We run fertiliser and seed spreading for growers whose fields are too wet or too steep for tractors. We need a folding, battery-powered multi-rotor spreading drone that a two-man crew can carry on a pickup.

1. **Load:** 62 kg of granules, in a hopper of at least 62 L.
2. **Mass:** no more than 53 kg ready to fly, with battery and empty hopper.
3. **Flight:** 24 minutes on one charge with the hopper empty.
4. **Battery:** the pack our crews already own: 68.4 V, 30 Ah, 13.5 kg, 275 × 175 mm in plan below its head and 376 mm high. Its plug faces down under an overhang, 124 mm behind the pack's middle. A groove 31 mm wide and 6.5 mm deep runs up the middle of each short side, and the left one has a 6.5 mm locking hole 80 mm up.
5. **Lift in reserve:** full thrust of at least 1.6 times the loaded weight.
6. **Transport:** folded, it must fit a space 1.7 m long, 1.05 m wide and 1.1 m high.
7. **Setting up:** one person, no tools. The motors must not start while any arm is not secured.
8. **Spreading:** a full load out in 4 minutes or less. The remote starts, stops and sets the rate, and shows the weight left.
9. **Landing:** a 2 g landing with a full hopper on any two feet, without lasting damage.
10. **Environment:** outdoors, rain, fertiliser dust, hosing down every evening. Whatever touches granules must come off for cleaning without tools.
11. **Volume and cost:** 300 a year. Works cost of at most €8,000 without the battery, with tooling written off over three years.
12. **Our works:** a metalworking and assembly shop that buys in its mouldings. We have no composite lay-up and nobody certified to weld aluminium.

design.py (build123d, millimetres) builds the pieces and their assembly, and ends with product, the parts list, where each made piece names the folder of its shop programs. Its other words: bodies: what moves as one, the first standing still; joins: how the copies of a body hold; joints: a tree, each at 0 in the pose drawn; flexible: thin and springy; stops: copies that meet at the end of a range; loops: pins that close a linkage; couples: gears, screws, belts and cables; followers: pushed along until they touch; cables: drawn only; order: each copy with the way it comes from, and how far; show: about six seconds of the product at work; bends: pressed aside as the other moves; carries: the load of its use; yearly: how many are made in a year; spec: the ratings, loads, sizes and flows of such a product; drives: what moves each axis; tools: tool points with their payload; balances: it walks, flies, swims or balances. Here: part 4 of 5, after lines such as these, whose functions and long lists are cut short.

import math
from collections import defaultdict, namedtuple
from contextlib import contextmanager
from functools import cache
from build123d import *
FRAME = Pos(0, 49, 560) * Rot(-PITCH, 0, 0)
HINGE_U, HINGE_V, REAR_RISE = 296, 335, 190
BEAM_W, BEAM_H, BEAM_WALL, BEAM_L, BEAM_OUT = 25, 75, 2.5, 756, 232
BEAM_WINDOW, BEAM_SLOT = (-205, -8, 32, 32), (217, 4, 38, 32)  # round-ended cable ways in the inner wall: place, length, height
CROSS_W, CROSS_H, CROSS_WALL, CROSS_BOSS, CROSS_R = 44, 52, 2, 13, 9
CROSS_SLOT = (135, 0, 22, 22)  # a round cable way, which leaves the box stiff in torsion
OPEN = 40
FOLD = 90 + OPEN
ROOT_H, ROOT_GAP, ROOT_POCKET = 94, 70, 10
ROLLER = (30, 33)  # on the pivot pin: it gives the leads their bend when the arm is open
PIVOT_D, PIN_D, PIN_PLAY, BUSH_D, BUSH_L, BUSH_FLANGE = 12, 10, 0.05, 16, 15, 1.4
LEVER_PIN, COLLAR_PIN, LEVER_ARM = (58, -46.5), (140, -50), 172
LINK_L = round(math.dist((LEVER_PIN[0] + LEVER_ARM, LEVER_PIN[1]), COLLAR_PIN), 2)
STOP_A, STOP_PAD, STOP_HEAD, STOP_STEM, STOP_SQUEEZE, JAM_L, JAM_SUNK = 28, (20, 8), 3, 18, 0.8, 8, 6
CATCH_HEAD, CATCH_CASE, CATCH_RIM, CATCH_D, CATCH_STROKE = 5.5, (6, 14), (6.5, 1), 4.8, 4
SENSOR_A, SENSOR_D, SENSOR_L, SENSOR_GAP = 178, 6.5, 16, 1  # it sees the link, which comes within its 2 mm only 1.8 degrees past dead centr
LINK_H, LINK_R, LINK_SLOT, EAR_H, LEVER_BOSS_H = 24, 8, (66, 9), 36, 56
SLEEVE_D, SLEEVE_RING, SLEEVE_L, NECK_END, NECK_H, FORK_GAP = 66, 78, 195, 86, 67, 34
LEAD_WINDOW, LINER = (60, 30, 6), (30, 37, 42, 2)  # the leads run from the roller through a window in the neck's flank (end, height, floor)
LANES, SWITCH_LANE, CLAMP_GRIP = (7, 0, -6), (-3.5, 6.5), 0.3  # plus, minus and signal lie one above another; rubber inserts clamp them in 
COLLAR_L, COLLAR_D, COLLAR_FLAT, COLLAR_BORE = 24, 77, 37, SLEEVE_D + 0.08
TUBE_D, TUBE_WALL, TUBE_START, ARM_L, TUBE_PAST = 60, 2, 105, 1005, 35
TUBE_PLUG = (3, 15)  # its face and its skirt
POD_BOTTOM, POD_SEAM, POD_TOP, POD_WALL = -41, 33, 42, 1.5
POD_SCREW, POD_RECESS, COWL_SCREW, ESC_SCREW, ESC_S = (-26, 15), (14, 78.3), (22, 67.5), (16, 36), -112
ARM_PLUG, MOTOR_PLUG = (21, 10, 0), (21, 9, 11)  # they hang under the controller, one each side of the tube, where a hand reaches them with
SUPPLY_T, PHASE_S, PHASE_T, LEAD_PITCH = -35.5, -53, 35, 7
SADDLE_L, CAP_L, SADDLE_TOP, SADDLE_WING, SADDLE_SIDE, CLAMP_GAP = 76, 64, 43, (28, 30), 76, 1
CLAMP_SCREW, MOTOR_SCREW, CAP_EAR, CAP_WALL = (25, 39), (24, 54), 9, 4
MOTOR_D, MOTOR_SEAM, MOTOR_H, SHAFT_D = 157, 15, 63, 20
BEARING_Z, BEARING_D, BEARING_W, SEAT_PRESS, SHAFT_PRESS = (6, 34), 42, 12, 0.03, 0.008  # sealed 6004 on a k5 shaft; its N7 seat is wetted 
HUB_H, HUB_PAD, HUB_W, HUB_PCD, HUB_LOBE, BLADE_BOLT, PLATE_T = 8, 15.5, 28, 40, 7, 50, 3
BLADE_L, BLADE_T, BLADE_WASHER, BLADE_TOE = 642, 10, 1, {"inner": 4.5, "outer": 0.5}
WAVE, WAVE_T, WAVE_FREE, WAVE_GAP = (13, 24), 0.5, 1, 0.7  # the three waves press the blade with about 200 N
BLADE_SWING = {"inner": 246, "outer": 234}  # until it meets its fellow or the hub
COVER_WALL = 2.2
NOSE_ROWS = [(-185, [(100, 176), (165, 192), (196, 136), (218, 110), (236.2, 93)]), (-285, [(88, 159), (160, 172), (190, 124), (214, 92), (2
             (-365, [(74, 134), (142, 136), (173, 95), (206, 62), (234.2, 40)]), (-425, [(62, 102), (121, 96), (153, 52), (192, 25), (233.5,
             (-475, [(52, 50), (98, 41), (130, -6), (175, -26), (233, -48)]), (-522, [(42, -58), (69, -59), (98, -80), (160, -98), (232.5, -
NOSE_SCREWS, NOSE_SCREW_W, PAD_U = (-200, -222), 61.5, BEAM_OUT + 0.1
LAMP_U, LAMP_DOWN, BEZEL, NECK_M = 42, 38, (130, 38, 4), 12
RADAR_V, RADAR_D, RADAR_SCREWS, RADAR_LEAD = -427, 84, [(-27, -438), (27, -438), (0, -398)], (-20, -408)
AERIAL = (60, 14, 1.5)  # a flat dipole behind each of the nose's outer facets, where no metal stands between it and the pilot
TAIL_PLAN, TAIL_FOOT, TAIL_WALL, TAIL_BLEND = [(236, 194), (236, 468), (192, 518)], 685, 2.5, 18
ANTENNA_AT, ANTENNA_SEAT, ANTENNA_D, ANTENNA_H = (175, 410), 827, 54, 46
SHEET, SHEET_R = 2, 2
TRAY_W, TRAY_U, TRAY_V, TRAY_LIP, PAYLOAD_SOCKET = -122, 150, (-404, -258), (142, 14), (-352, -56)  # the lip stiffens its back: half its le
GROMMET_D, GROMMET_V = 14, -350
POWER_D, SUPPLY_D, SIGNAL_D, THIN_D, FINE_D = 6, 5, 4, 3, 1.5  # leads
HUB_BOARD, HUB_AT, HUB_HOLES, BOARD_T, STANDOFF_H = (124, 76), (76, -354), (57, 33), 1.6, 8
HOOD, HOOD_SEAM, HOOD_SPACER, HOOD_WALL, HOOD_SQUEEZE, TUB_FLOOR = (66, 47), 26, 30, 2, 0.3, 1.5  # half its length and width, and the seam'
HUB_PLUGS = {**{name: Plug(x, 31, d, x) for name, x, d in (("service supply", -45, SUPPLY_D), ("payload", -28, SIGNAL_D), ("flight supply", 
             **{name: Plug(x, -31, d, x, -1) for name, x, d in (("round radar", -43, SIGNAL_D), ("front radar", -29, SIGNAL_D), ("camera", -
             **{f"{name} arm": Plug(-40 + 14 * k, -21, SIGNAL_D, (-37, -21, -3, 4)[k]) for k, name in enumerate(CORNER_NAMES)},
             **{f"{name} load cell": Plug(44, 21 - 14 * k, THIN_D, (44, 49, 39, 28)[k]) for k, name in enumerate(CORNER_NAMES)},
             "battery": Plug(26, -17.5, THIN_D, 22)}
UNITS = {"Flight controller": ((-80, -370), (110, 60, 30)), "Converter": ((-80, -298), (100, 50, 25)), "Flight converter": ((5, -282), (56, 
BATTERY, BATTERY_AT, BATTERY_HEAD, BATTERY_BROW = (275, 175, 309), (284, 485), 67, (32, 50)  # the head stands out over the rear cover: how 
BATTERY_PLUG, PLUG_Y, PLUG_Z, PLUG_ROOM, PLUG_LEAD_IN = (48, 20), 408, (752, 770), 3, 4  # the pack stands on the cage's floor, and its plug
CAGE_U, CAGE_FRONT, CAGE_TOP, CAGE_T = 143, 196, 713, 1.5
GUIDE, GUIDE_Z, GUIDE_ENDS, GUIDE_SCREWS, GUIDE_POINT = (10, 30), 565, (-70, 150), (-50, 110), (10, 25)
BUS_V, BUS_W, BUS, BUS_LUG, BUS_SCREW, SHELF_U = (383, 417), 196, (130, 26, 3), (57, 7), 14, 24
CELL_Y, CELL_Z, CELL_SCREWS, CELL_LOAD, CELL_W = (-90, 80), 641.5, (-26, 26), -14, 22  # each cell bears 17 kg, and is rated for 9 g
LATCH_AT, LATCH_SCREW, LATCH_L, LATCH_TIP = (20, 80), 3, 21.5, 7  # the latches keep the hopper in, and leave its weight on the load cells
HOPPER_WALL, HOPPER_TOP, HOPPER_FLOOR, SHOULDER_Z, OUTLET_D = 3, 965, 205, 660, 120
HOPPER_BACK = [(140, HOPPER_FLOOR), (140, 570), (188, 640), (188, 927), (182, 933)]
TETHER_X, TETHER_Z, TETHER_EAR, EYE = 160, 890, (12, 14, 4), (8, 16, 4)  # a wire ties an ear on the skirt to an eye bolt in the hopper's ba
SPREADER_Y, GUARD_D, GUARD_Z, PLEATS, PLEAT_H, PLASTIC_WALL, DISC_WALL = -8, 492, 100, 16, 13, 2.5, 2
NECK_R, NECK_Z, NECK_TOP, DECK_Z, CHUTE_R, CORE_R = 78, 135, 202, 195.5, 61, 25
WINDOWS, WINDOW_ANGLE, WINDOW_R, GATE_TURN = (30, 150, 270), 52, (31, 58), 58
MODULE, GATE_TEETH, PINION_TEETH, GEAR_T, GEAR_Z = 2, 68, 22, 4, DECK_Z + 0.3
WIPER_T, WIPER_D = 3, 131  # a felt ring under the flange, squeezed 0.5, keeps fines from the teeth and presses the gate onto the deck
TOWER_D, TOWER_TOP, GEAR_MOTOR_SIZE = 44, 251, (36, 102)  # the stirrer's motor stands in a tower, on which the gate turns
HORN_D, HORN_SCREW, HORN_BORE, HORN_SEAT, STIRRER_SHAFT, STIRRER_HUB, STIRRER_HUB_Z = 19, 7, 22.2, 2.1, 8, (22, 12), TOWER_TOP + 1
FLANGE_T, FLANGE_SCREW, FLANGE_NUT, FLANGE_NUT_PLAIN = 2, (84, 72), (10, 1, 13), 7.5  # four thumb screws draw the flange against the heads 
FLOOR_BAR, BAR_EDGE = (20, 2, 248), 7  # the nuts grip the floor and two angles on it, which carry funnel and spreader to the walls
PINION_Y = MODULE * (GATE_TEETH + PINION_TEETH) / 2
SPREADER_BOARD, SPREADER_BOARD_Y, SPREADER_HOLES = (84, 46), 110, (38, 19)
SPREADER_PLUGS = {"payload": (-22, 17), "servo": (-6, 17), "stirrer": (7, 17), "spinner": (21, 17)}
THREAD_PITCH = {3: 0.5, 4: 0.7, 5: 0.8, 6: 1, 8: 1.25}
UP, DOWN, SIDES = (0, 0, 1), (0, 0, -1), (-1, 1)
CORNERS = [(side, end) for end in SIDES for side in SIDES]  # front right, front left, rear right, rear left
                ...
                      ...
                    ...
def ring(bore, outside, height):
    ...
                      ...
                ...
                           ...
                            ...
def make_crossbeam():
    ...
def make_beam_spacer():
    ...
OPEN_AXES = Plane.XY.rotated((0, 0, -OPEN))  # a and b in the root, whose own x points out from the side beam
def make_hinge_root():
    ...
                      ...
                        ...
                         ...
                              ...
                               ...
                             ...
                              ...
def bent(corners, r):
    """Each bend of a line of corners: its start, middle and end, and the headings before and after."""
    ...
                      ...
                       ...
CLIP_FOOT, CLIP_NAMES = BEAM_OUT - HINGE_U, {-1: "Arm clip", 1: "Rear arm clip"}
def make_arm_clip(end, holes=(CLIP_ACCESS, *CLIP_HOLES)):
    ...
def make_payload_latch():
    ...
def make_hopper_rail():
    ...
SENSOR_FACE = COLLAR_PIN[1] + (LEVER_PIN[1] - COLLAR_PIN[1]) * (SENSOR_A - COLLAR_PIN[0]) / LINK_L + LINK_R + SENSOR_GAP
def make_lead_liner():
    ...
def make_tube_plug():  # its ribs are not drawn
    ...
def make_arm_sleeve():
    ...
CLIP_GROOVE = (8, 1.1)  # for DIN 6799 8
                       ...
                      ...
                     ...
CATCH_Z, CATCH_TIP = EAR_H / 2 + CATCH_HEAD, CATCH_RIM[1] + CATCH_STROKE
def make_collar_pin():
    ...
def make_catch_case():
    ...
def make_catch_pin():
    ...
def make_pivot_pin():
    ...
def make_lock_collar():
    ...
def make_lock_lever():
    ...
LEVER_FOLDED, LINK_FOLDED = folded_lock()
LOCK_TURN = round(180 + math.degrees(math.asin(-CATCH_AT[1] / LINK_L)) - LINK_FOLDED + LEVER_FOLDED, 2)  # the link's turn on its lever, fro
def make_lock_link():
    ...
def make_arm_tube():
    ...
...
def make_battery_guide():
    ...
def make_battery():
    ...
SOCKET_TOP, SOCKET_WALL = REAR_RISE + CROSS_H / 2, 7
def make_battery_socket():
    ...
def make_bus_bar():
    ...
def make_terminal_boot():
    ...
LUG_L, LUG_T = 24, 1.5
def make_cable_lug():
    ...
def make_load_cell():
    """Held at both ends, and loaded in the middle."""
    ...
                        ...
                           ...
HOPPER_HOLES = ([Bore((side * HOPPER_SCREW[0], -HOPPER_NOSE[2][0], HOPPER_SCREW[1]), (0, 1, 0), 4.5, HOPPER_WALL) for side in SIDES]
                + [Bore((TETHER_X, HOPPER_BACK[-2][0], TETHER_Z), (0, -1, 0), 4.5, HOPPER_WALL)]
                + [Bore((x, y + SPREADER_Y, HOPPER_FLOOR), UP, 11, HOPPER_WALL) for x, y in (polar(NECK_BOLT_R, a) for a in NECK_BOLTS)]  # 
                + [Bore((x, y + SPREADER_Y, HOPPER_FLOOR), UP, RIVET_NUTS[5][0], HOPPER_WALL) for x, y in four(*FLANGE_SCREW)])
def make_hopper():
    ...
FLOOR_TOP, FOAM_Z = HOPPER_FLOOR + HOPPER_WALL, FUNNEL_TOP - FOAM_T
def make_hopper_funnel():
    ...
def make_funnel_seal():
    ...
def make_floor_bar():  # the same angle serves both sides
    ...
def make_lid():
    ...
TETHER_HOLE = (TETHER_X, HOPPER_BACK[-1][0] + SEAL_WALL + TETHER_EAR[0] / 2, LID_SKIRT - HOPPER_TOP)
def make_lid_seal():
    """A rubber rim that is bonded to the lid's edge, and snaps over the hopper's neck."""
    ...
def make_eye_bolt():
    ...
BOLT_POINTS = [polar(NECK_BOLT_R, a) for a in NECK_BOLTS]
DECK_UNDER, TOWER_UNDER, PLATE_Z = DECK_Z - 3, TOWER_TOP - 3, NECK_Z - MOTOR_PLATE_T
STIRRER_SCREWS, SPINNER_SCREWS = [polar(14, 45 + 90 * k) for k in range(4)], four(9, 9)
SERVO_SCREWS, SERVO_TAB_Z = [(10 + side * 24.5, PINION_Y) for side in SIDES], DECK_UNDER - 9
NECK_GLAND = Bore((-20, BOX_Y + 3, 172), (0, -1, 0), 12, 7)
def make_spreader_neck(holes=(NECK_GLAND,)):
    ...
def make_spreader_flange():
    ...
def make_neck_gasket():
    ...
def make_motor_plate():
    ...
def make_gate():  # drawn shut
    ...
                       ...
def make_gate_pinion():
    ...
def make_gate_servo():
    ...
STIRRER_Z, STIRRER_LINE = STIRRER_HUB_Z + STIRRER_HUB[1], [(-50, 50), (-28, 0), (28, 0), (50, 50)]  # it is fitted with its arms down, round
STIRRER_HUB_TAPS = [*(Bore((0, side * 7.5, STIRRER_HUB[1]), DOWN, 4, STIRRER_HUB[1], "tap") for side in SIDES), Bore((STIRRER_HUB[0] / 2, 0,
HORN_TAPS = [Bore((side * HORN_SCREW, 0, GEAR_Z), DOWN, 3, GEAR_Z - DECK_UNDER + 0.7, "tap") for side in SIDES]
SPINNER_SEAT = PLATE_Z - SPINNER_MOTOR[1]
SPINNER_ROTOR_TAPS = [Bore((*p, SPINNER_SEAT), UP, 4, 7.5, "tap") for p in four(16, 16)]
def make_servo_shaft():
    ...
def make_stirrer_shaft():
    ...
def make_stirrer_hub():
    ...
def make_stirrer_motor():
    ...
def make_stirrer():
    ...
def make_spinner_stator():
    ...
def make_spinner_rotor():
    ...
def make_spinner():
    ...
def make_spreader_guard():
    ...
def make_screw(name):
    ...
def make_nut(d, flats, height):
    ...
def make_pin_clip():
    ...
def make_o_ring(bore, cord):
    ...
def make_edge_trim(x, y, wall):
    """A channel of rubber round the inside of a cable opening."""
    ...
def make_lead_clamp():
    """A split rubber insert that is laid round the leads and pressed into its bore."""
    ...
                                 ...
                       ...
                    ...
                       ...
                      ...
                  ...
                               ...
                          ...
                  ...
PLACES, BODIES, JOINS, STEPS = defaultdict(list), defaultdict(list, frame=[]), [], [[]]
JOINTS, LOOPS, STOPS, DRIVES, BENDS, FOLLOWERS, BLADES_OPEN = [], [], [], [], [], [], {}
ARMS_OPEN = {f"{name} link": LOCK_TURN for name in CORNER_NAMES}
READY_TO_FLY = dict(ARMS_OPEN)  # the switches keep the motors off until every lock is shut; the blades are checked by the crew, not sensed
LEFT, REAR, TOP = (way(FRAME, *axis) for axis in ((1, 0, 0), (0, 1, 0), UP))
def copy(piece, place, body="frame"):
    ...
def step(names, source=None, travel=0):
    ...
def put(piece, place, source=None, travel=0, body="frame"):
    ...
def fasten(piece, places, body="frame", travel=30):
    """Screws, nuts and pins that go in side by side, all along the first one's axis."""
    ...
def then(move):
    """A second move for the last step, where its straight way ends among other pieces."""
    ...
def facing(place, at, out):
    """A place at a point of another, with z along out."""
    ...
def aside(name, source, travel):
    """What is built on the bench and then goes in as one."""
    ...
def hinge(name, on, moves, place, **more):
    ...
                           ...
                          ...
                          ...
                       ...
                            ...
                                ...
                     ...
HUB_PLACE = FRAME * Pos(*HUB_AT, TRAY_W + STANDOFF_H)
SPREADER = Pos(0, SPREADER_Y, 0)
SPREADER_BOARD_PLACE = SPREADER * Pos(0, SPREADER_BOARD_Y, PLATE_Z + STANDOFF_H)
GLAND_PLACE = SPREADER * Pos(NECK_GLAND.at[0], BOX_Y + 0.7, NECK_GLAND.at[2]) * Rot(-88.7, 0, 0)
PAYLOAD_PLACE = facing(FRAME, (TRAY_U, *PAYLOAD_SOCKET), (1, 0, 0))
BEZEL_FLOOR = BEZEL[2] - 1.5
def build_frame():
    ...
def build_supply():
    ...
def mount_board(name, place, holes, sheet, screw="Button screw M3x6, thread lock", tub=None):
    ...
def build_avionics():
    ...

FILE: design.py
def build_nose():
    """With the arms on, every lead is plugged into the open hub. Those for the nose hang out in front, and are plugged into their units as these go on."""
    put("Hub hood", HUB_PLACE, TOP, 8)
    then(REAR * 150)
    fasten("Hood thumb screw", [HUB_PLACE * Pos(*p, HOOD_ROOF + HOOD_WALL) for p in four(*HUB_HOLES)], travel=10)
    then(REAR * 150)
    with aside("nose", -REAR, 350):
        bezel = FRAME * BEZEL_PLACE
        cover = put("Nose cover", FRAME)
        for aerial in (FRAME * aerial_place(side) for side in SIDES):
            JOINS.append([put("Link aerial", aerial, REAR, 150), cover, "glue"])
        put("Lamp bezel", bezel, way(bezel, *UP), 10)
        fasten("Lamp", [bezel * Pos(side * LAMP_U, 0, BEZEL_FLOOR) for side in SIDES])
        fasten("Camera", [bezel * Pos(0, 0, BEZEL_FLOOR)])
        fasten("Thin nut M12x1", [facing(bezel, (u, 0, -COVER_WALL), DOWN) for u in (-LAMP_U, 0, LAMP_U)], travel=12)
    for side in SIDES:
        fasten("Cover screw, nylon patch", [facing(FRAME, (side * (NOSE_ROWS[0][1][-1][0] + (v - NOSE_ROWS[0][0]) * 0.0105), v, NOSE_SCREW_W), (side, 0, 0)) for v in NOSE_SCREWS])
    step([copy("Radar base", FRAME * Pos(0, RADAR_V, RADAR_SEAT)), copy("Radome", FRAME * Pos(0, RADAR_V, RADAR_SEAT + RADAR_BASE_H))], TOP, 120)
    fasten("Button screw M4x10, thread lock", [facing(FRAME, (*p, CROSS_H / 2), DOWN) for p in RADAR_SCREWS], travel=170)
    radar = FRAME * FRONT_RADAR_PLACE
    put("Radar bracket", radar, -TOP, 30)
    fasten("Button screw M4x12, thread lock", [facing(radar, Vector(hole.at) + Vector(hole.along) * hole.depth, hole.along) for hole in BRACKET_HOLES], travel=12)
    put("Front radar", radar, way(radar, *UP), 30)
    fasten("Tapping screw 3.5x32", [radar * Pos(hole.at) * Pos(0, 0, -hole.depth) for hole in FRONT_RADAR_HOLES], travel=40)


def build_tail():
    with aside("tail", UP, 140):
        put("Rear cover", Location())
        seats = [Pos(side * ANTENNA_AT[0], ANTENNA_AT[1], ANTENNA_SEAT) for side in SIDES]
        fasten("Antenna", seats)
        fasten("Thin nut M12x1", [facing(seat, (0, 0, -TAIL_WALL), DOWN) for seat in seats], travel=15)
    for side in SIDES:
        fasten("Cover screw, nylon patch", [facing(Location(), (side * tail_side(z - 3), y, z), (side, 0, 0)) for y, z in TAIL_SEATS])


def build_pod(side, end):
    name, pod = corner_name(side, end), pod_place(side, end)
    arm, rotor, motor = f"{name} arm", f"{name} rotor", pod * Pos(0, 0, SADDLE_TOP)
    put("Motor saddle", pod, TOP, 40, arm)
    put("Saddle cap", pod, -TOP, 40, arm)
    fasten("Button screw M4x6, thread lock", [facing(pod, CAP_KEY.at, DOWN)], arm)
    fasten("Cap screw M5x25, thread lock", [facing(pod, hole.at, DOWN) for hole in CAP_HOLES], arm)
    put("Controller bracket", pod * CRADLE_PLACE, way(pod, -1, 0, 0), 70, arm)
    for holes in (CAP_TAPS[::2], CAP_TAPS[1::2]):
        fasten("Button screw M4x8, thread lock", [facing(pod, Vector(hole.at) - Vector(hole.along) * SHEET, -Vector(hole.along)) for hole in holes], arm, 12)
    put("Pod cowl", pod, TOP, 40, arm)
    fasten("Tapping screw 2.9x9.5", [facing(pod, (*p, SADDLE_WING[0]), DOWN) for p in four(*COWL_SCREW)], arm)
    put("Speed controller", pod * Pos(ESC_S, 0, POD_SEAM + POD_WALL), TOP, 40, arm)
    fasten("Button screw M4x8, thread lock", [facing(pod, (ESC_S + s, t, POD_SEAM - SHEET), DOWN) for s, t in four(*ESC_SCREW)], arm)
    with aside(f"{name} motor", TOP, 30):
        stator = put("Motor stator", motor, body=arm)
        races = [[copy("Bearing outer ring", motor * Pos(0, 0, z), arm), copy("Bearing inner ring", motor * Pos(0, 0, z), rotor)] for z in BEARING_Z]
        step(races[1], TOP, 25)
        bell = put("Motor rotor", motor, TOP, 50, rotor)  # a tube through the empty lower seat backs the upper bearing's inner ring
        step(races[0], -TOP, 25)  # pressed on both rings at once
        JOINS.extend(join for outer, inner in races for join in ([outer, stator, "press"], [inner, bell, "press"]))
        fasten("Shaft washer", [facing(motor, (0, 0, BEARING_Z[0]), DOWN)], rotor)
        fasten("Shaft screw, thread lock", [facing(motor, (0, 0, BEARING_Z[0] - 1.5), DOWN)], rotor)
    fasten("Motor screw, thread lock", [facing(pod, (*p, SADDLE_TOP - 5), DOWN) for p in four(*MOTOR_SCREW)], arm)
    put("Pod tub", pod, -TOP, 90, arm)
    for hole in TUB_HOLES:
        fasten("Button screw M4x8, thread lock", [facing(pod, hole.at, -Vector(hole.along))], arm)
    hub = motor * Pos(0, 0, MOTOR_H)
    put("Blade hub", hub, TOP, 10, rotor)
    fasten("Hub screw, thread lock", [hub * Pos(hole.at) for hole in HUB_BORES[1:5]], rotor)
    bolts = [hub * Pos(0, t * BLADE_BOLT, HUB_PAD) for t in SIDES]
    fasten("Blade sleeve", bolts, rotor)
    fasten("Blade washer", bolts, rotor)
    seats = ["inner" if t == -side * end else "outer" for t in SIDES]
    toes = [BLADE_TOE[seat] for seat in seats]
    blades = [copy("Blade CCW" if side == end else "Blade CW", bolt * Pos(0, 0, BLADE_WASHER + BLADE_T / 2) * Rot(0, 0, 180 + t * toe), f"{name} blade {k + 1}")
              for k, (t, bolt, toe) in enumerate(zip(SIDES, bolts, toes))]
    for piece in blades[::side * end]:  # folded, the second one's edge lies over the first's
        step([piece], TOP, 15)
    washers = fasten("Blade washer", [bolt * Pos(0, 0, BLADE_WASHER + BLADE_T) for bolt in bolts], rotor)
    fasten("Wave washer", [bolt * Pos(0, 0, BLADE_STACK - (WAVE_GAP + WAVE_FREE) / 2) for bolt in bolts], rotor)
    put("Blade plate", hub * Pos(0, 0, HUB_PAD + BLADE_STACK), TOP, 10, rotor)
    fasten("Blade bolt, thread lock", [bolt * Pos(0, 0, BLADE_STACK + PLATE_T) for bolt in bolts], rotor, 35)
    opened = {f"{name} blade {k + 1}": -t * (90 + toe) for k, (t, toe) in enumerate(zip(SIDES, toes))}
    hinge(rotor, arm, rotor, motor, after=READY_TO_FLY)
    BLADES_OPEN.update(opened)
    READY_TO_FLY.update(opened)
    for joint, t, seat, bolt, piece, washer in zip(opened, SIDES, seats, bolts, blades, washers):
        hinge(joint, rotor, joint, bolt, range=sorted((0, -t * BLADE_SWING[seat])), holds_by=[washer, piece], after=ARMS_OPEN)
    DRIVES.append({"joint": rotor, "by": [stator, bell], "rated": 22, "peak": 42, "speed": 2400 * 6, "brake": False})  # hover asks 19 N m with a full hopper and 9.5 with an empty one; the peak is the controller's 200 A


def pin(piece, place, grip, body):
    fasten(piece, [upright(place, grip / 2)], body, grip + 5)
    clip = upright(place, -grip / 2 - 0.2 - CLIP_GROOVE[1] + 0.05) * Rot(0, 0, 0 if place.position.X < 0 else 180)
    JOINS.append([put("Pin clip", clip, way(clip, -1, 0, 0), 12, body), f"{piece}-{len(PLACES[piece])}", "snap"])


def build_arm(side, end):
    name, root, along = corner_name(side, end), root_place(side, end), arm_place(side, end)
    arm, sleeve_place = f"{name} arm", root * Rot(0, 0, FOLD - OPEN)
    clip, tube = f"{CLIP_NAMES[end]}-{SIDES.index(side) + 1}", f"Arm tube-{len(PLACES['Arm tube']) + 1}"
    hinge(f"{name} fold", "frame", arm, root)  # it opens 130 degrees; there the lever holds it against the buffer, and the catch holds the lever
    with aside(arm, LEFT * side, 130):
        sleeve = put("Arm sleeve", sleeve_place, body=arm)
        for up in SIDES:
            JOINS.append([put("Pivot bush", facing(along, (0, 0, up * (NECK_H / 2 + BUSH_FLANGE)), (0, 0, -up)), TOP * up, 20, arm), sleeve, "press"])
        collar = put("Lock collar", sleeve_place * Pos(COLLAR_PIN[0], 0, 0), way(along, 1, 0, 0), 90, arm)
        JOINS.append([put("Lead liner", facing(along, (NECK_END + 6, 0, 0), (1, 0, 0)), way(along, 1, 0, 0), 145, arm), sleeve, "glue"])
        JOINS.append([put("Arm tube", along, way(along, 1, 0, 0), 110, arm), sleeve, "glue"])
        mouth_of_tube = along * Plane((ARM_L + TUBE_PAST, 0, 0), x_dir=UP, z_dir=(1, 0, 0)).location
        JOINS.append([plug := put("Tube plug", mouth_of_tube, way(along, 1, 0, 0), 20, arm), tube, "press"])
        JOINS.append([put("Lead clamp", mouth_of_tube * Pos(0, 0, TUBE_PLUG[0]), way(along, 1, 0, 0), 30, arm), plug, "press"])
        sensor = facing(sleeve_place, (SENSOR_A, SENSOR_FACE, 0), (0, 1, 0))
        JOINS.append([put("Lock sensor", sensor, way(sensor, *DOWN), 20, arm), sleeve, "glue"])
        fasten("Cap screw M5x85, thread lock", [along * Pos(COLLAR_PIN[0], 0, COLLAR_FLAT)], arm, 90)
        fasten("Lock nut M5", [facing(along, (COLLAR_PIN[0], 0, -COLLAR_FLAT), DOWN)], arm)
        build_pod(side, end)
    put("Cable roller", upright(root, -ROLLER[1] / 2), LEFT * side, 100)
    fasten("Pivot pin", [upright(root, ROOT_H / 2)], travel=ROOT_H + 2)
    then(LEFT * side * 150)
    fasten("Washer M8", [facing(upright(root, -ROOT_H / 2), (0, 0, 0), DOWN)], travel=3)
    fasten("Pivot screw, thread lock", [facing(upright(root, -ROOT_H / 2 - 1.6), (0, 0, 0), DOWN)], travel=14)
    lever = root * OPEN_AXES.location * Pos(*LEVER_PIN) * Rot(0, 0, LEVER_FOLDED)
    link = lever * Pos(LEVER_ARM, 0, 0) * Rot(0, 0, LINK_FOLDED - LEVER_FOLDED)
    handle = put("Lock lever", lever, way(lever, 0, -1, 0), 60, f"{name} lever")
    pin("Lever pin", lever, ROOT_H, "frame")
    put("Lock link", link, way(lever, 1, 0, 0), 120, f"{name} link")
    pin("Link pin", link, LEVER_BOSS_H, f"{name} lever")
    pin("Collar pin", link * Pos(LINK_L, 0, 0), EAR_H, arm)
    head = upright(link * Pos(LINK_L, 0, 0), CATCH_Z)
    step([case := copy("Catch case", head, arm), catch := copy("Catch pin", head, f"{name} catch")], TOP, 20)
    JOINS.append([case, f"Collar pin-{len(PLACES['Collar pin'])}", "glue"])
    JOINTS.append({"name": f"{name} catch", "type": "slide", "on": arm, "moves": f"{name} catch", "at": list(head.position), "axis": list(TOP), "range": [-CATCH_STROKE, 0]})
    FOLLOWERS.append({"joint": f"{name} catch", "between": [catch, handle], "toward": 1})
    hinge(f"{name} lever", "frame", f"{name} lever", lever)
    hinge(f"{name} link", f"{name} lever", f"{name} link", link, range=[0, LOCK_TURN], holds_by=[clip, tube])  # folded, the clip holds the whole linkage
    LOOPS.append({"between": [f"{name} link", arm], "at": list(point(link, LINK_L, 0, 0)), "axis": list(TOP)})
    STOPS.extend([{"joint": f"{name} link", "at": LOCK_TURN, "between": [handle, collar]}, {"joint": f"{name} link", "at": 0, "between": [tube, clip]}])


def build_spreader():
    with aside("spreader", DOWN, 70):
        neck = put("Spreader neck", SPREADER)
        put("Stirrer seal", SPREADER * Pos(0, 0, TOWER_UNDER + 1), DOWN, 120)
        step(stirrer := [copy("Stirrer motor", SPREADER), copy("Stirrer shaft", SPREADER, "stirrer")], DOWN, 135)
        fasten("Countersunk screw M3x8, thread lock", [SPREADER * Pos(*p, TOWER_TOP) for p in STIRRER_SCREWS])
        servo_place = SPREADER * Pos(0, PINION_Y, 0)
        step(servo := [copy("Gate servo", servo_place), copy("Servo shaft", servo_place, "pinion")], DOWN, 80)
        fasten("Tapping screw 2.9x9.5", [facing(SPREADER, (*p, SERVO_TAB_Z - 2.5), DOWN) for p in SERVO_SCREWS])
        put("Horn seal", servo_place * Pos(0, 0, DECK_Z - HORN_SEAT + 1), UP, 15)
        put("Gate", SPREADER * Pos(0, 0, DECK_Z), UP, 75, "gate")
        put("Gate pinion", servo_place * Pos(0, 0, GEAR_Z), UP, 10, "pinion")
        fasten("Button screw M3x8, thread lock", [servo_place * Pos(hole.at) * Pos(0, 0, GEAR_T) for hole in HORN_TAPS], "pinion")
        with aside("flange", UP, 70):
            top = SPREADER * Pos(0, 0, NECK_TOP + FLANGE_T)
            flange = put("Spreader flange", SPREADER * Pos(0, 0, NECK_TOP))
            JOINS.extend([nut, flange, "press"] for nut in fasten("Clinch nut", [top * Pos(*p) for p in BOLT_POINTS], travel=5))
            JOINS.append([put("Neck gasket", top, UP, 10), flange, "glue"])
            JOINS.append([put("Gate wiper", SPREADER * Pos(0, 0, NECK_TOP - WIPER_T), DOWN, 10), flange, "glue"])
        hub = SPREADER * Pos(0, 0, STIRRER_HUB_Z)
        put("Stirrer hub", hub, UP, 15, "stirrer")
        fasten("Set screw, thread lock", [facing(hub, STIRRER_HUB_TAPS[2].at, (1, 0, 0))], "stirrer", 10)
        put("Stirrer", SPREADER * Pos(0, 0, STIRRER_Z + SHEET) * Rot(180, 0, 0), UP, 60, "stirrer")
        fasten("Button screw M4x10, thread lock", [hub * Pos(hole.at) * Pos(0, 0, SHEET) for hole in STIRRER_HUB_TAPS[:2]], "stirrer")
        fasten("Cable gland", [GLAND_PLACE])
        fasten("Thin nut M12x1.5", [facing(GLAND_PLACE, (0, 0, -2.68), DOWN)], travel=8)
        with aside("spinner drive", DOWN, 25):
            plate = put("Motor plate", SPREADER * Pos(0, 0, PLATE_Z))
            mount_board("Spreader board", SPREADER_BOARD_PLACE, SPREADER_HOLES, plate)
            step(spinner := [copy("Spinner stator", SPREADER), copy("Spinner rotor", SPREADER, "spinner")], DOWN, 10)
            fasten("Button screw M3x6, thread lock", [SPREADER * Pos(*p, NECK_Z) for p in SPINNER_SCREWS])
        JOINS.append([plate, neck, "glue"])  # a bead of silicone seals the drive box
        put("Spreader guard", SPREADER, DOWN, 45)
        fasten("Cap screw M5x85, thread lock", [facing(SPREADER, (*p, PLATE_Z - DISC_WALL), DOWN) for p in BOLT_POINTS], travel=88)
        put("Spinner", SPREADER, DOWN, 25, "spinner")
        fasten("Button screw M4x8, thread lock", [facing(SPREADER, (*hole.at[:2], SPINNER_SEAT - DISC_WALL), DOWN) for hole in SPINNER_ROTOR_TAPS], "spinner")
    for side in SIDES:  # with these out the spreader drops off, and the hopper lifts out
        fasten("Spreader thumb screw", [facing(SPREADER, (side * FLANGE_SCREW[0], end * FLANGE_SCREW[1], NECK_TOP), DOWN) for end in SIDES], travel=22)
        then((side * 260, 0, 0))
    hinge("spinner", "frame", "spinner", SPREADER * Pos(0, 0, SPINNER_SEAT))
    hinge("stirrer", "frame", "stirrer", SPREADER * Pos(0, 0, TOWER_UNDER))
    hinge("gate servo", "frame", "pinion", servo_place * Pos(0, 0, DECK_UNDER), range=[-GATE_TURN * GATE_TEETH / PINION_TEETH, 0])
    hinge("gate", "frame", "gate", SPREADER * Pos(0, 0, DECK_Z))
    BENDS.append(["Gate wiper-1", "Gate-1"])
    DRIVES.extend([{"joint": "spinner", "by": spinner, "rated": 1.3, "peak": 2.6, "speed": 1500 * 6, "brake": False}, {"joint": "stirrer", "by": stirrer, "rated": 1.5, "peak": 3, "speed": 360, "brake": False},
                   {"joint": "gate servo", "by": servo, "rated": 1.2, "peak": 3, "speed": 300, "brake": False}])

def build_hopper():
    with aside("hopper", UP, 600):
        hopper = put("Hopper", Location())
        bars = [put("Floor bar", Rot(0, 0, 90 + 90 * side) * Pos(BAR_EDGE - FLOOR_BAR[0] - FLANGE_SCREW[0], 0, FLOOR_TOP), UP, 780) for side in SIDES]
        for k, nut in enumerate(fasten("Floor nut", [facing(Location(), hole.at, DOWN) for hole in HOPPER_HOLES[-4:]], travel=15)):
            JOINS.extend([nut, piece, "crimp"] for piece in (hopper, bars[k // 2]))
        blanks = [facing(Location(), hole.at, (0, -1, 0)) for hole in HOPPER_HOLES[:2]]
        fasten("Blanking screw", blanks)
        fasten("Lock nut M4", [facing(blank, (0, 0, -HOPPER_WALL), DOWN) for blank in blanks], travel=40)
        then((0, 0, 760))
        fasten("Eye bolt", [eye := facing(Location(), HOPPER_HOLES[2].at, (0, 1, 0))])
        fasten("Lock nut M4", [facing(eye, (0, 0, -HOPPER_WALL), DOWN)], travel=40)
        then((0, 0, 100))
        with aside("funnel", UP, 780):
            funnel = put("Hopper funnel", Location())
            foam = put("Funnel seal", Pos(0, 0, FOAM_Z), UP, 15)
        JOINS.extend([[foam, funnel, "glue"], [funnel, hopper, "rests"]])
    JOINS.extend([hopper, f"Hopper rail-{k}", "rests"] for k in (1, 2))
    for side in SIDES:
        top = beam_place(side) * Pos(-side * LATCH_SCREW, 0, BEAM_H / 2)
        put("Payload latch", top * Pos(0, sum(LATCH_AT) / 2, 0) * Rot(0, 0, 90 - 90 * side), LEFT * side, 25)
        fasten("Latch thumb screw", [top * Pos(0, y, 3) for y in LATCH_AT], travel=13)
    build_spreader()
    with aside("lid", UP, 40):
        top = Pos(0, 0, HOPPER_TOP)
        JOINS.append([put("Lid seal", top, body="lid"), put("Lid", top, DOWN, 40, "lid"), "glue"])
    JOINTS.append({"name": "lid", "type": "slide", "on": "frame", "moves": "lid", "at": [0, 0, HOPPER_TOP], "axis": list(UP), "range": [0, 60], "loose": True, "holds_by": ["Lid seal-1", hopper]})
    BENDS.append(["Lid seal-1", hopper])


build_frame()
build_supply()
build_avionics()
build_tail()
for corner in CORNERS[::-1]:
    build_arm(*corner)
build_nose()
build_hopper()
put("Battery", Pos(0, *BATTERY_AT), UP, 400)
JOINS.append(["Battery-1", "Battery cage-1", "rests"])
fasten("Battery plunger", [facing(Location(), (CAGE_U, BATTERY_AT[0], GUIDE_Z), (1, 0, 0))], travel=20)  # fitted once, and pulled back by hand for each battery; drawn engaged and in one piece


# ---------------------------------------------------------------- harness

def lead(d, finish, *corners):
    """A cable along corners, which are points of the frame or (body, point); it bends at more than three diameters."""
    bodies, points = zip(*(c if isinstance(c, tuple) else ("frame", c) for c in corners))
    through = [(bodies[0], points[0], points[1] - points[0])]
    for k, (start, _, end, before, after) in enumerate(bent(points, 3.2 * d), 1):
        through += [(bodies[k], start, before), (bodies[k + 1] if bodies[k] == "frame" else bodies[k], end, after)]
    through.append((bodies[-1], points[-1], points[-1] - points[-2]))
    return {"d": d, "finish": finish, "through": [[body, list(p), list(heading.normalized())] for body, p, heading in through]}


def at(u, v, w): return point(FRAME, u, v, w)


def to_hub(name, out=20):
    """In through its notch, over the board, and down into its socket."""
    x, y, _, notch, wall = HUB_PLUGS[name]
    run = [(notch, wall * (HOOD[1] + out)), *[(notch, y + 16)] * (notch != x), (x, y)]
    return [*(point(HUB_PLACE, *p, HOOD_SEAM) for p in run), point(HUB_PLACE, x, y, BOARD_T)]


def to_unit(name, along, high=62, across=0):
    (u, v), (_, _, height) = UNITS[name]
    return [at(u + along, v + across, TRAY_W + w) for w in (high, SHEET + height - 3)]


def through_beam(side, column, row):
    """Over the rear crossbeam, in at the slot under the rear cover, along the middle between the rivet nuts, and out at the window behind the nose. The power leads lie lowest."""
    (front, low), (rear, high), rise, reach = BEAM_WINDOW[:2], BEAM_SLOT[:2], (-2.5, 3, 7)[row], (62, 96, 104)[row]
    run = [(-58, rear + 108, 44 + 2 * row), (-58, rear + 47, high), (0, rear - 11, high), (0, front + 11, low), (-reach, front + 11 - reach, low)]
    return [point(beam_place(side), side * (x + 3.2 * column), y + math.copysign(1.3, y) * column, z + rise) for x, y, z in run]


SLACK = (300, 60, 22, 7)  # between its two clamps each lead lies in waves in the tube: start, pitch, height, count. They give over 70; opening the arm draws 39 round the roller
RETURNS = [(-44, -21, 0), (-37.5, -24, 6.2), (-31.5, -29, 11.4), (-27, -33, 15.1)]  # plus, minus, signal and switch on their way back under the cap: t, h, and place in the plug


def to_plug(side, end, lane, t, h):
    """Out through the clamp in the tube's end, back under the cap, and up into the plug beside the tube."""
    (across, low, along), loop = RETURNS[lane], TUBE_PAST + 25
    s = ESC_S + LEAD_PITCH - along
    run = [(ESC_S, t, h), (loop, t, h), (loop, across, low), (-CAP_L / 2 - 12, across, low), (s, SUPPLY_T, RETURNS[0][1] - along), (s, SUPPLY_T, ARM_PLUG[2])]
    return [(f"{corner_name(side, end)} arm", point(pod_place(side, end), *p)) for p in run]


def out_the_arm(side, end, lane, behind):
    """From behind the crossbeam squarely in at its cable way, through the root's clamp, past the roller, and through liner and tube to the speed controller."""
    body, w = f"{corner_name(side, end)} arm", LANES[lane]
    arm, inner, (start, pitch, height, count) = arm_place(side, end), -side * end, SLACK
    run = [(LEAD_WINDOW[0] - 4, 8), (start - pitch, 8), *((start + pitch * k, height * (-1) ** (k + 1)) for k in range(count)), (start + pitch * count, 0)]
    inlet = [at(side * CROSS_SLOT[0], end * HINGE_V + v, level(end) + w) for v in (behind, 0)]
    return [*inlet, point(arm, 0, inner * 20.5, w), *((body, point(arm, a, inner * b, w)) for a, b in run), *to_plug(side, end, lane, 0, w)[1:]]


def pod_cables(side, end):
    """The motor's three leads and its thermistor's loop through the tub to their plug; the lock's switch joins the arm's signal lead at the other."""
    pod, arm, body, outer = pod_place(side, end), arm_place(side, end), f"{corner_name(side, end)} arm", side * end

    def loop(d, k, t):
        start, stop, low = PHASE_S + LEAD_PITCH * k, ESC_S - LEAD_PITCH * k, -17 - LEAD_PITCH * k
        return lead(d, "black rubber", *((body, point(pod, s, t, h)) for s, h in [(start, SADDLE_TOP), (start, low), (stop, low), (stop, MOTOR_PLUG[2])]))

    switch = [(SENSOR_A, -outer * (SENSOR_FACE + SENSOR_L), 0), (SENSOR_A, outer * 8, 0), (SENSOR_A + 60, outer * 8, -17), (ARM_L - 250, -SWITCH_LANE[1], -17)]
    return [*(loop(POWER_D, k, PHASE_T) for k in (-1, 0, 1)), loop(FINE_D, 0.5, PHASE_T + 3),
            lead(THIN_D, "black rubber", *((body, point(arm, *p)) for p in switch), *to_plug(side, end, 3, -SWITCH_LANE[1], SWITCH_LANE[0]))]


def arm_cables(side):
    front, rear, leads = corner_name(side, -1), corner_name(side, 1), []
    for bar, finish in enumerate(("red rubber", "black rubber")):
        lug = lug_place(side, bar, -side)
        leads.append(lead(POWER_D, finish, point(lug, LUG_L, 0, 4), point(lug, LUG_L + 28, 0, 4), *out_the_arm(side, 1, bar, BUS_V[bar] - side * BUS_LUG[1] - HINGE_V)))
        lug = lug_place(side, bar, side)
        leads.append(lead(POWER_D, finish, point(lug, LUG_L, 0, 4), point(lug, LUG_L + 28, 0, 4), at(side * (160 + 14 * bar), BUS_V[bar] - 4, 242), *through_beam(side, 2 * bar - 1, 0),
                          *out_the_arm(side, -1, bar, 60 - 14 * bar)))
    leads.append(lead(SIGNAL_D, "grey rubber", *to_hub(f"{front} arm", 16)[::-1], at(side * 70, -HINGE_V + 50, -42), at(side * 96, -HINGE_V + 40, LANES[2]), *out_the_arm(side, -1, 2, 40)))
    leads.append(lead(SIGNAL_D, "grey rubber", *to_hub(f"{rear} arm", 38)[::-1], at(side * 110, -285, -45), *through_beam(side, -1, 1)[::-1], at(side * 160, HINGE_V + 8, 246), at(side * 184, HINGE_V + 38, 246),
                      at(side * 184, HINGE_V + 38, REAR_RISE + LANES[2]), *out_the_arm(side, 1, 2, 38)))
    return leads + [cable for end in SIDES for cable in pod_cables(side, end)]


def sensor_cables(side):
    front, rear = corner_name(side, -1), corner_name(side, 1)
    antenna = Pos(side * ANTENNA_AT[0], ANTENNA_AT[1], ANTENNA_SEAT)
    cells = [[Vector(side * 190, y - 18, z) for z in (CELL_Z - CELL_W / 2, low)] + [Vector(side * 190, -140, low - 8), at(side * 135, -262, low - 635)] for y, low in zip(CELL_Y, (616, 608))]
    lamp = FRAME * BEZEL_PLACE * Pos(side * LAMP_U, 0, BEZEL_FLOOR - 14)
    rtk, link, aerial = *([point(antenna, side * x, 0, z) for z in (-12, -55)] for x in (2, -2)), FRAME * aerial_place(side)
    return [lead(THIN_D, "black rubber", *rtk, *through_beam(side, 1, 2), at(side * 105, -290, -38), *to_unit("Flight controller", 18 + 7 * side)),
            lead(THIN_D, "black rubber", *link, *through_beam(side, -1, 2), *to_unit("Radio", 4 * side - 32, 62, 18)),
            lead(FINE_D, "black rubber", point(aerial, 0, 0, AERIAL[2]), point(aerial, 0, 0, 25), at(side * 140, -400, -50), at(side * 90, -320, -40), *to_unit("Radio", 4 * side - 16, 62, 18)),
            *(lead(THIN_D, "black rubber", *cell, *to_hub(f"{name} load cell", 44)) for name, cell in zip((front, rear), cells)),
            lead(THIN_D, "black rubber", lamp.position, point(lamp, 0, 0, -16), at(78 + 5 * side, -456, -66), *to_hub(f"lamp {hand_name(side)}", 26))]


def spreader_cables():
    def plug(name, high): return [point(SPREADER_BOARD_PLACE, *SPREADER_PLUGS[name], z) for z in (high, BOARD_T)]
    def near(x, y, z): return point(SPREADER, x, y, z)
    x, z = NECK_GLAND.at[0], NECK_GLAND.at[2]
    return [lead(POWER_D, "black rubber", point(PAYLOAD_PLACE, 0, 0, 34), point(PAYLOAD_PLACE, 0, 0, 54), Vector(200, -285, 510), Vector(172, -225, 500), Vector(184, -100, 440), Vector(180, 60, 400),
                 Vector(170, 170, 330), Vector(x, 185, 230), point(GLAND_PLACE, 0, 0, 52), point(GLAND_PLACE, 0, 0, -6)),
            lead(THIN_D, "black rubber", point(GLAND_PLACE, 0, 0, -6), near(x, SPREADER_BOARD_Y + 8, z), point(SPREADER_BOARD_PLACE, *SPREADER_PLUGS["payload"], BOARD_T)),
            lead(THIN_D, "black rubber", near(SPREADER_PLUGS["servo"][0], PINION_Y + 10, 166), *plug("servo", 166 - PLATE_Z - STANDOFF_H)),
            lead(THIN_D, "black rubber", near(3, 16.7, 151), near(3, 103, 151), near(7, 112, 164), *plug("stirrer", 164 - PLATE_Z - STANDOFF_H)),
            lead(THIN_D, "black rubber", near(1.7, 18, PLATE_Z), near(1.7, 18, 143), near(1.7, 72, 147), near(21, 108, 152), *plug("spinner", 20)),
            lead(THIN_D, "red rubber", near(-1.7, 18, PLATE_Z), near(-1.7, 18, 143), near(-1.7, 71, 147), near(-24, 88, 152), near(x, 106, z), point(GLAND_PLACE, 0, 0, -6))]


def lid_tether():
    ear, eye = Vector(TETHER_HOLE) + Vector(0, 0, HOPPER_TOP), Vector(TETHER_X, HOPPER_BACK[-2][0] + EYE[1] / 2, TETHER_Z)
    return lead(FINE_D, "stainless steel", ("lid", ear), ("lid", ear + Vector(0, 0, -12)), ear + Vector(14, 14, -40), eye + Vector(24, 14, -70), eye + Vector(0, 0, -70), eye + Vector(0, 0, -EYE[1] / 2))  # 190 long, with a crimped loop at each end


def nose_cables():
    camera, radar = FRAME * BEZEL_PLACE * Pos(0, 0, BEZEL_FLOOR - 14), FRAME * FRONT_RADAR_PLACE
    outlets = [[at(side * u, HINGE_V, 238) for u in (BATTERY_PLUG[0] / 2 + SOCKET_WALL, 150)] for side in SIDES]
    return [lead(SIGNAL_D, "black rubber", *outlets[0], *through_beam(-1, 1, 1), at(-70, -280, -40), *to_unit("Flight converter", -12, 66)),
            lead(SIGNAL_D, "black rubber", *to_unit("Flight converter", 12, 34)[::-1], *to_hub("flight supply", 25)),
            lead(THIN_D, "grey rubber", *(p - REAR * 8 + TOP * 8 for p in outlets[1]), *through_beam(1, 0, 2), *to_hub("battery", 32)),
            lead(SUPPLY_D, "black rubber", *outlets[1], *through_beam(1, 1, 1), at(60, -275, -40), *to_unit("Converter", -25, 70)),
            lead(THIN_D, "red rubber", point(PAYLOAD_PLACE, 0, 0, -12), point(PAYLOAD_PLACE, 0, 0, -35), *to_unit("Converter", -11, 62)),
            lead(SUPPLY_D, "black rubber", *to_unit("Converter", 25, 42)[::-1], *to_hub("service supply", 21)),
            lead(SUPPLY_D, "black rubber", *to_unit("Flight controller", -15, 74)[::-1], at(20, -250, -60), *to_hub("flight controller", 57)),
            lead(SIGNAL_D, "black rubber", to_unit("Radio", 30)[1], *to_hub("radio", 25)),
            lead(SIGNAL_D, "black rubber", point(PAYLOAD_PLACE, 0, 0, -12), point(PAYLOAD_PLACE, 0, 0, -35), at(48, -290, -56), *to_hub("payload", 17)),
            lead(SIGNAL_D, "black rubber", at(*RADAR_LEAD, RADAR_SEAT), at(*RADAR_LEAD, -18), at(30, -420, -55), *to_hub("round radar", 19)),
            lead(SIGNAL_D, "black rubber", radar.position, point(radar, 0, 0, -45), at(0, GROMMET_V, TRAY_W - 30), at(0, GROMMET_V, -66), at(0, -400, -64), at(14, -428, -48), at(58, -428, -48), *to_hub("front radar", 27)),
            lead(SIGNAL_D, "black rubber", camera.position, point(camera, 0, 0, -20), at(61, -458, -72), *to_hub("camera", 30))]


def placed(piece, shape): return [place * shape for place in PLACES[piece]]


SCREWS = {
    "Cover screw, nylon patch": "ISO7380 M4x14",
    "Unit screw, nylon patch": "ISO7380 M4x8",
    "Root screw, thread lock": "ISO4762 M8x55",
    "Pivot screw, thread lock": "ISO7380 M8x12",
    "Motor screw, thread lock": "ISO4762 M6x14",
    "Shaft screw, thread lock": "ISO7380 M6x12",
    "Hub screw, thread lock": "ISO7380 M5x16",
    "Blade bolt, thread lock": "ISO7380 M8x30",
    "Button screw M3x6, thread lock": "ISO7380 M3x6",
    "Button screw M3x8, thread lock": "ISO7380 M3x8",
    "Button screw M4x10, thread lock": "ISO7380 M4x10",
    "Button screw M4x12, thread lock": "ISO7380 M4x12",
    "Button screw M4x16, thread lock": "ISO7380 M4x16",
    "Button screw M4x6, thread lock": "ISO7380 M4x6",
    "Button screw M4x8, thread lock": "ISO7380 M4x8",
    "Button screw M5x12, thread lock": "ISO7380 M5x12",
    "Button screw M5x8, thread lock": "ISO7380 M5x8",
    "Button screw M6x45, thread lock": "ISO7380 M6x45",
    "Cap screw M5x16, thread lock": "ISO4762 M5x16",
    "Cap screw M5x25, thread lock": "ISO4762 M5x25",
    "Cap screw M5x30, thread lock": "ISO4762 M5x30",
    "Cap screw M5x35, thread lock": "ISO4762 M5x35",
    "Cap screw M5x85, thread lock": "ISO4762 M5x85",
    "Cap screw M6x12, thread lock": "ISO4762 M6x12",
    "Countersunk screw M3x8, thread lock": "ISO10642 M3x8",
    "Tapping screw 2.9x9.5": "TAPPING 2.9x9.5",
    "Tapping screw 3.5x32": "TAPPING 3.5x32",
}

if __name__ == "__main__":
    assembly = Compound(children=[
        *placed("Side beam left", make_side_beam_left()),  # Side beam left
        *placed("Side beam right", make_side_beam_right()),  # Side beam right
        *placed("Crossbeam", make_crossbeam()),  # Crossbeam
        *placed("Hinge root", make_hinge_root()),  # Hinge root
        *placed("Socket front left", make_socket_front_left()),  # Socket front left
        *placed("Socket front right", make_socket_front_right()),  # Socket front right
        *placed("Socket rear left", make_socket_rear_left()),  # Socket rear left
        *placed("Socket rear right", make_socket_rear_right()),  # Socket rear right
        *placed("Skid left", make_skid_left()),  # Skid left
        *placed("Skid right", make_skid_right()),  # Skid right
        *placed("Arm clip", make_arm_clip(-1)),  # Arm clip
        *placed("Rear arm clip", make_arm_clip(1)),  # Rear arm clip
        *placed("Hopper rail", make_hopper_rail()),  # Hopper rail
        *placed("Terminal boot", make_terminal_boot()),  # Terminal boot
        *placed("Stirrer hub", make_stirrer_hub()),  # Stirrer hub
        *placed("Payload latch", make_payload_latch()),  # Payload latch
        *placed("Arm sleeve", make_arm_sleeve()),  # Arm sleeve
        *placed("Pivot bush", make_pivot_bush()),  # Pivot bush
        *placed("Pivot pin", make_pivot_pin()),  # Pivot pin
        *placed("Lever pin", make_lever_pin()),  # Lever pin
        *placed("Link pin", make_link_pin()),  # Link pin
        *placed("Collar pin", make_collar_pin()),  # Collar pin
        *placed("Lock collar", make_lock_collar()),  # Lock collar
        *placed("Lock lever", make_lock_lever()),  # Lock lever
        *placed("Lock link", make_lock_link()),  # Lock link
        *placed("Motor saddle", make_motor_saddle()),  # Motor saddle
        *placed("Saddle cap", make_saddle_cap()),  # Saddle cap
        *placed("Controller bracket", make_controller_bracket()),  # Controller bracket
        *placed("Pod tub", make_pod_tub()),  # Pod tub
        *placed("Pod cowl", make_pod_cowl()),  # Pod cowl
        *placed("Blade hub", make_blade_hub()),  # Blade hub
        *placed("Blade plate", make_blade_plate()),  # Blade plate
        *placed("Blade sleeve", make_blade_sleeve()),  # Blade sleeve
        *placed("Nose cover", make_nose_cover()),  # Nose cover
        *placed("Rear cover", make_rear_cover()),  # Rear cover
        *placed("Lamp bezel", make_lamp_bezel()),  # Lamp bezel
        *placed("Radar plate", make_radar_plate()),  # Radar plate
        *placed("Radar bracket", make_radar_bracket()),  # Radar bracket
        *placed("Avionics tray", make_avionics_tray()),  # Avionics tray
        *placed("Hub board", make_hub_board()),  # Hub board
        *placed("Hub tub", make_hub_tub()),  # Hub tub
        *placed("Hub hood", make_hub_hood()),  # Hub hood
        *placed("Nose rib", make_nose_rib()),  # Nose rib
        *placed("Nose web", make_nose_web()),  # Nose web
        *placed("Spreader board", make_spreader_board()),  # Spreader board
        *placed("Battery cage", make_battery_cage()),  # Battery cage
        *placed("Cage stay", make_cage_stay()),  # Cage stay
        *placed("Cage hanger", make_cage_hanger()),  # Cage hanger
        *placed("Battery guide", make_battery_guide()),  # Battery guide
        *placed("Bus bar", make_bus_bar()),  # Bus bar
        *placed("Hopper", make_hopper()),  # Hopper
        *placed("Hopper funnel", make_hopper_funnel()),  # Hopper funnel
        *placed("Lid", make_lid()),  # Lid
        *placed("Lid seal", make_lid_seal()),  # Lid seal
        *placed("Spreader neck", make_spreader_neck()),  # Spreader neck
        *placed("Spreader flange", make_spreader_flange()),  # Spreader flange
        *placed("Neck gasket", make_neck_gasket()),  # Neck gasket
        *placed("Motor plate", make_motor_plate()),  # Motor plate
        *placed("Floor bar", make_floor_bar()),  # Floor bar
        *placed("Funnel seal", make_funnel_seal()),  # Funnel seal
        *placed("Gate wiper", make_gate_wiper()),  # Gate wiper
        *placed("Gate", make_gate()),  # Gate
        *placed("Gate pinion", make_gate_pinion()),  # Gate pinion
        *placed("Stirrer", make_stirrer()),  # Stirrer
        *placed("Spinner", make_spinner()),  # Spinner
        *placed("Spreader guard", make_spreader_guard()),  # Spreader guard
        *placed("Beam spacer", make_beam_spacer()),  # Beam spacer
        *placed("Arm tube", make_arm_tube()),  # Arm tube
        *placed("Motor stator", make_motor_stator()),  # Motor stator
        *placed("Motor rotor", make_motor_rotor()),  # Motor rotor
        *placed("Speed controller", make_speed_controller()),  # Speed controller
        *placed("Blade CCW", make_blade_ccw()),  # Blade CCW
        *placed("Blade CW", make_blade_cw()),  # Blade CW
        *placed("Lock sensor", make_lock_sensor()),  # Lock sensor
        *placed("Stop bolt", make_stop_bolt()),  # Stop bolt
        *placed("Lock buffer", make_lock_buffer()),  # Lock buffer
        *placed("Catch case", make_catch_case()),  # Catch case
        *placed("Catch pin", make_catch_pin()),  # Catch pin
        *placed("Cable roller", make_cable_roller()),  # Cable roller
        *placed("Load cell", make_load_cell()),  # Load cell
        *placed("Lamp", make_lamp()),  # Lamp
        *placed("Camera", make_camera()),  # Camera
        *placed("Radar base", make_radar_base()),  # Radar base
        *placed("Radome", make_radome()),  # Radome
        *placed("Front radar", make_front_radar()),  # Front radar
        *placed("Antenna", make_antenna()),  # Antenna
        *placed("Flight controller", make_flight_controller()),  # Flight controller
        *placed("Converter", make_converter()),  # Converter
        *placed("Flight converter", make_flight_converter()),  # Flight converter
        *placed("Radio", make_radio()),  # Radio
        *placed("Link aerial", make_link_aerial()),  # Link aerial
        *placed("Payload socket", make_payload_socket()),  # Payload socket
        *placed("Battery", make_battery()),  # Battery
        *placed("Battery socket", make_battery_socket()),  # Battery socket
        *placed("Cable lug", make_cable_lug()),  # Cable lug
        *placed("Gate servo", make_gate_servo()),  # Gate servo
        *placed("Servo shaft", make_servo_shaft()),  # Servo shaft
        *placed("Stirrer motor", make_stirrer_motor()),  # Stirrer motor
        *placed("Stirrer shaft", make_stirrer_shaft()),  # Stirrer shaft
        *placed("Spinner stator", make_spinner_stator()),  # Spinner stator
        *placed("Spinner rotor", make_spinner_rotor()),  # Spinner rotor
        *placed("Latch thumb screw", make_thumb_screw(5, 12)),  # Latch thumb screw
        *placed("Spreader thumb screw", make_thumb_screw(5, 20)),  # Spreader thumb screw
        *placed("Hood thumb screw", make_thumb_screw(3, 8)),  # Hood thumb screw
        *placed("Rivet nut M4", make_rivet_nut(4)),  # Rivet nut M4
        *placed("Rivet nut M5", make_rivet_nut(5)),  # Rivet nut M5
        *placed("Floor nut", make_floor_nut()),  # Floor nut
        *placed("Root dowel", make_dowel()),  # Root dowel
        *placed("Hood spacer", make_hood_spacer()),  # Hood spacer
        *placed("Window trim", make_edge_trim(*BEAM_WINDOW[2:], BEAM_WALL)),  # Window trim
        *placed("Slot trim", make_edge_trim(*BEAM_SLOT[2:], BEAM_WALL)),  # Slot trim
        *placed("Crossbeam trim", make_edge_trim(*CROSS_SLOT[2:], CROSS_WALL)),  # Crossbeam trim
        *placed("Battery plunger", make_index_plunger()),  # Battery plunger
        *placed("Horn seal", make_o_ring(HORN_D, 2)),  # Horn seal
        *placed("Stirrer seal", make_o_ring(8, 1.5)),  # Stirrer seal
        *placed("Blanking screw", make_screw("ISO7380 M4x10")),  # Blanking screw
        *placed("Eye bolt", make_eye_bolt()),  # Eye bolt
        *placed("Set screw, thread lock", make_set_screw(5, 8)),  # Set screw, thread lock
        *placed("Jam screw, thread lock", make_set_screw(8, JAM_L)),  # Jam screw, thread lock
        *placed("Blade washer", ring(12.2, 28, BLADE_WASHER)),  # Blade washer
        *placed("Shaft washer", ring(6.4, 25, 1.5)),  # Shaft washer
        *placed("Bearing outer ring", ring(27, BEARING_D, BEARING_W)),  # Bearing outer ring
        *placed("Bearing inner ring", ring(SHAFT_D, 27, BEARING_W)),  # Bearing inner ring
        *placed("Wave washer", make_wave_washer()),  # Wave washer
        *placed("Washer M8", ring(8.4, 16, 1.6)),  # Washer M8
        *placed("Pin clip", make_pin_clip()),  # Pin clip
        *placed("Lock nut M4", make_nut(4, 7, 5)),  # Lock nut M4
        *placed("Lead clamp", make_lead_clamp()),  # Lead clamp
        *placed("Lead liner", make_lead_liner()),  # Lead liner
        *placed("Tube plug", make_tube_plug()),  # Tube plug
        *placed("Grommet", make_grommet()),  # Grommet
        *placed("Lock nut M5", make_nut(5, 8, 6.2)),  # Lock nut M5
        *placed("Thin nut M12x1", make_nut(12, 18, 6)),  # Thin nut M12x1
        *placed("Thin nut M12x1.5", make_nut(12, 18, 6)),  # Thin nut M12x1.5
        *placed("Clinch nut", make_clinch_nut()),  # Clinch nut
        *placed("Standoff", ring(3, 4.2, STANDOFF_H)),  # Standoff
        *placed("Cable gland", make_gland()),  # Cable gland
        *placed("Cover screw, nylon patch", make_screw(SCREWS["Cover screw, nylon patch"])),  # Cover screw, nylon patch
        *placed("Unit screw, nylon patch", make_screw(SCREWS["Unit screw, nylon patch"])),  # Unit screw, nylon patch
        *placed("Root screw, thread lock", make_screw(SCREWS["Root screw, thread lock"])),  # Root screw, thread lock
        *placed("Pivot screw, thread lock", make_screw(SCREWS["Pivot screw, thread lock"])),  # Pivot screw, thread lock
        *placed("Motor screw, thread lock", make_screw(SCREWS["Motor screw, thread lock"])),  # Motor screw, thread lock
        *placed("Shaft screw, thread lock", make_screw(SCREWS["Shaft screw, thread lock"])),  # Shaft screw, thread lock
        *placed("Hub screw, thread lock", make_screw(SCREWS["Hub screw, thread lock"])),  # Hub screw, thread lock
        *placed("Blade bolt, thread lock", make_screw(SCREWS["Blade bolt, thread lock"])),  # Blade bolt, thread lock
        *placed("Button screw M3x6, thread lock", make_screw(SCREWS["Button screw M3x6, thread lock"])),  # Button screw M3x6, thread lock
        *placed("Button screw M3x8, thread lock", make_screw(SCREWS["Button screw M3x8, thread lock"])),  # Button screw M3x8, thread lock
        *placed("Button screw M4x10, thread lock", make_screw(SCREWS["Button screw M4x10, thread lock"])),  # Button screw M4x10, thread lock
        *placed("Button screw M4x12, thread lock", make_screw(SCREWS["Button screw M4x12, thread lock"])),  # Button screw M4x12, thread lock
        *placed("Button screw M4x16, thread lock", make_screw(SCREWS["Button screw M4x16, thread lock"])),  # Button screw M4x16, thread lock
        *placed("Button screw M4x6, thread lock", make_screw(SCREWS["Button screw M4x6, thread lock"])),  # Button screw M4x6, thread lock
        *placed("Button screw M4x8, thread lock", make_screw(SCREWS["Button screw M4x8, thread lock"])),  # Button screw M4x8, thread lock
        *placed("Button screw M5x12, thread lock", make_screw(SCREWS["Button screw M5x12, thread lock"])),  # Button screw M5x12, thread lock
        *placed("Button screw M5x8, thread lock", make_screw(SCREWS["Button screw M5x8, thread lock"])),  # Button screw M5x8, thread lock
        *placed("Button screw M6x45, thread lock", make_screw(SCREWS["Button screw M6x45, thread lock"])),  # Button screw M6x45, thread lock
        *placed("Cap screw M5x16, thread lock", make_screw(SCREWS["Cap screw M5x16, thread lock"])),  # Cap screw M5x16, thread lock
        *placed("Cap screw M5x25, thread lock", make_screw(SCREWS["Cap screw M5x25, thread lock"])),  # Cap screw M5x25, thread lock
        *placed("Cap screw M5x30, thread lock", make_screw(SCREWS["Cap screw M5x30, thread lock"])),  # Cap screw M5x30, thread lock
        *placed("Cap screw M5x35, thread lock", make_screw(SCREWS["Cap screw M5x35, thread lock"])),  # Cap screw M5x35, thread lock
        *placed("Cap screw M5x85, thread lock", make_screw(SCREWS["Cap screw M5x85, thread lock"])),  # Cap screw M5x85, thread lock
        *placed("Cap screw M6x12, thread lock", make_screw(SCREWS["Cap screw M6x12, thread lock"])),  # Cap screw M6x12, thread lock
        *placed("Countersunk screw M3x8, thread lock", make_screw(SCREWS["Countersunk screw M3x8, thread lock"])),  # Countersunk screw M3x8, thread lock
        *placed("Tapping screw 2.9x9.5", make_screw(SCREWS["Tapping screw 2.9x9.5"])),  # Tapping screw 2.9x9.5
        *placed("Tapping screw 3.5x32", make_screw(SCREWS["Tapping screw 3.5x32"])),  # Tapping screw 3.5x32
    ])


def made(folder, material, finish): return {"folder": folder, "material": material, "finish": finish}
def unit(name, material, finish, grams, threads=()): return {"bought": name, "material": material, "finish": finish, "grams": grams} | ({"threads": threads} if threads else {})
def tapped(holes): return [{"male": False, "d": h.d, "pitch": THREAD_PITCH[h.d], "from": list(h.at), "to": list(Vector(h.at) + Vector(h.along) * h.depth)} for h in holes]
def neck(d, pitch, length): return [{"male": True, "d": d, "pitch": pitch, "from": [0, 0, 0], "to": [0, 0, -length]}]


MOTOR = "brushless outrunner motor 146x30, 45 rpm/V, 18S, 22 N m, sensorless field-oriented control, with a thermistor in its winding"
SERVO = "digital servo 12 V 30 kg cm with potentiometer and round horn, 180 degrees"
GEAR_MOTOR = "planetary gear motor 36 x 102 mm 12 V 12 W 60 rpm with encoder and suppression capacitors"
SPINNER_DRIVE = "brushless outrunner motor 80 x 52 mm, stator 70 x 25, 48 to 80 V, 200 W, with driver and Hall sensors, sealed"
STOP = "stop bolt M8 x 18 with a hexagon socket in its tip and a bonded polyurethane pad 20 x 8 of 95 Shore A"
CATCH = "smooth spring plunger 6 x 15 with collar, pin 4.8, stroke 4, 6 to 12 N"
BEARING = "sealed ball bearing 6004-2RS C3, 20 x 42 x 12"


def thumb_screw(d, length, grams): return unit(f"knurled thumb screw M{d}x{length} with nylon patch", "stainless steel", "blackened steel", grams, neck(d, THREAD_PITCH[d], length))
def spin(turns): return {f"{corner_name(side, end)} rotor": side * end * 360 * turns for side, end in CORNERS}


product = {
    "name": "Agricultural spreading drone, folding quadcopter",
    "yearly": 300,

    "pieces": {
        "Side beam left": made("side_beam_left", "aluminium 6061-T6", "#3c3c3e anodised"),
        "Side beam right": made("side_beam_right", "aluminium 6061-T6", "#3c3c3e anodised"),
        "Crossbeam": made("crossbeam", "aluminium 6061-T6", "#1c1c1e anodised"),
        "Hinge root": made("hinge_root", "aluminium 7075-T6", "#1c1c1e anodised"),
        "Socket front left": made("socket_front_left", "aluminium 6063-T6", "#1c1c1e anodised"),
        "Socket front right": made("socket_front_right", "aluminium 6063-T6", "#1c1c1e anodised"),
        "Socket rear left": made("socket_rear_left", "aluminium 6063-T6", "#1c1c1e anodised"),
        "Socket rear right": made("socket_rear_right", "aluminium 6063-T6", "#1c1c1e anodised"),
        "Skid left": made("skid_left", "aluminium 6063-T6", "#3a3a3c paint"),
        "Skid right": made("skid_right", "aluminium 6063-T6", "#3a3a3c paint"),
        "Arm clip": made("arm_clip", "TPU", "black rubber"),
        "Rear arm clip": made("rear_arm_clip", "TPU", "black rubber"),
        "Hopper rail": made("hopper_rail", "aluminium 6061-T6", "#1c1c1e anodised"),
        "Terminal boot": made("terminal_boot", "TPE", "black rubber"),
        "Stirrer hub": made("stirrer_hub", "stainless steel 303", "stainless steel"),
        "Payload latch": made("payload_latch", "stainless steel 304", "stainless steel"),
        "Arm sleeve": made("arm_sleeve", "aluminium 7075-T6", "#1c1c1e anodised"),
        "Pivot bush": made("pivot_bush", "phosphor bronze", "bronze"),
        "Pivot pin": made("pivot_pin", "stainless steel 420", "stainless steel"),
        "Lever pin": made("lever_pin", "stainless steel 420", "stainless steel"),
        "Link pin": made("link_pin", "stainless steel 420", "stainless steel"),
        "Collar pin": made("collar_pin", "stainless steel 420", "stainless steel"),
        "Lock collar": made("lock_collar", "aluminium 6061-T6", "#1c1c1e anodised"),
        "Lock lever": made("lock_lever", "aluminium 7075-T6", "#2a2a2c anodised"),
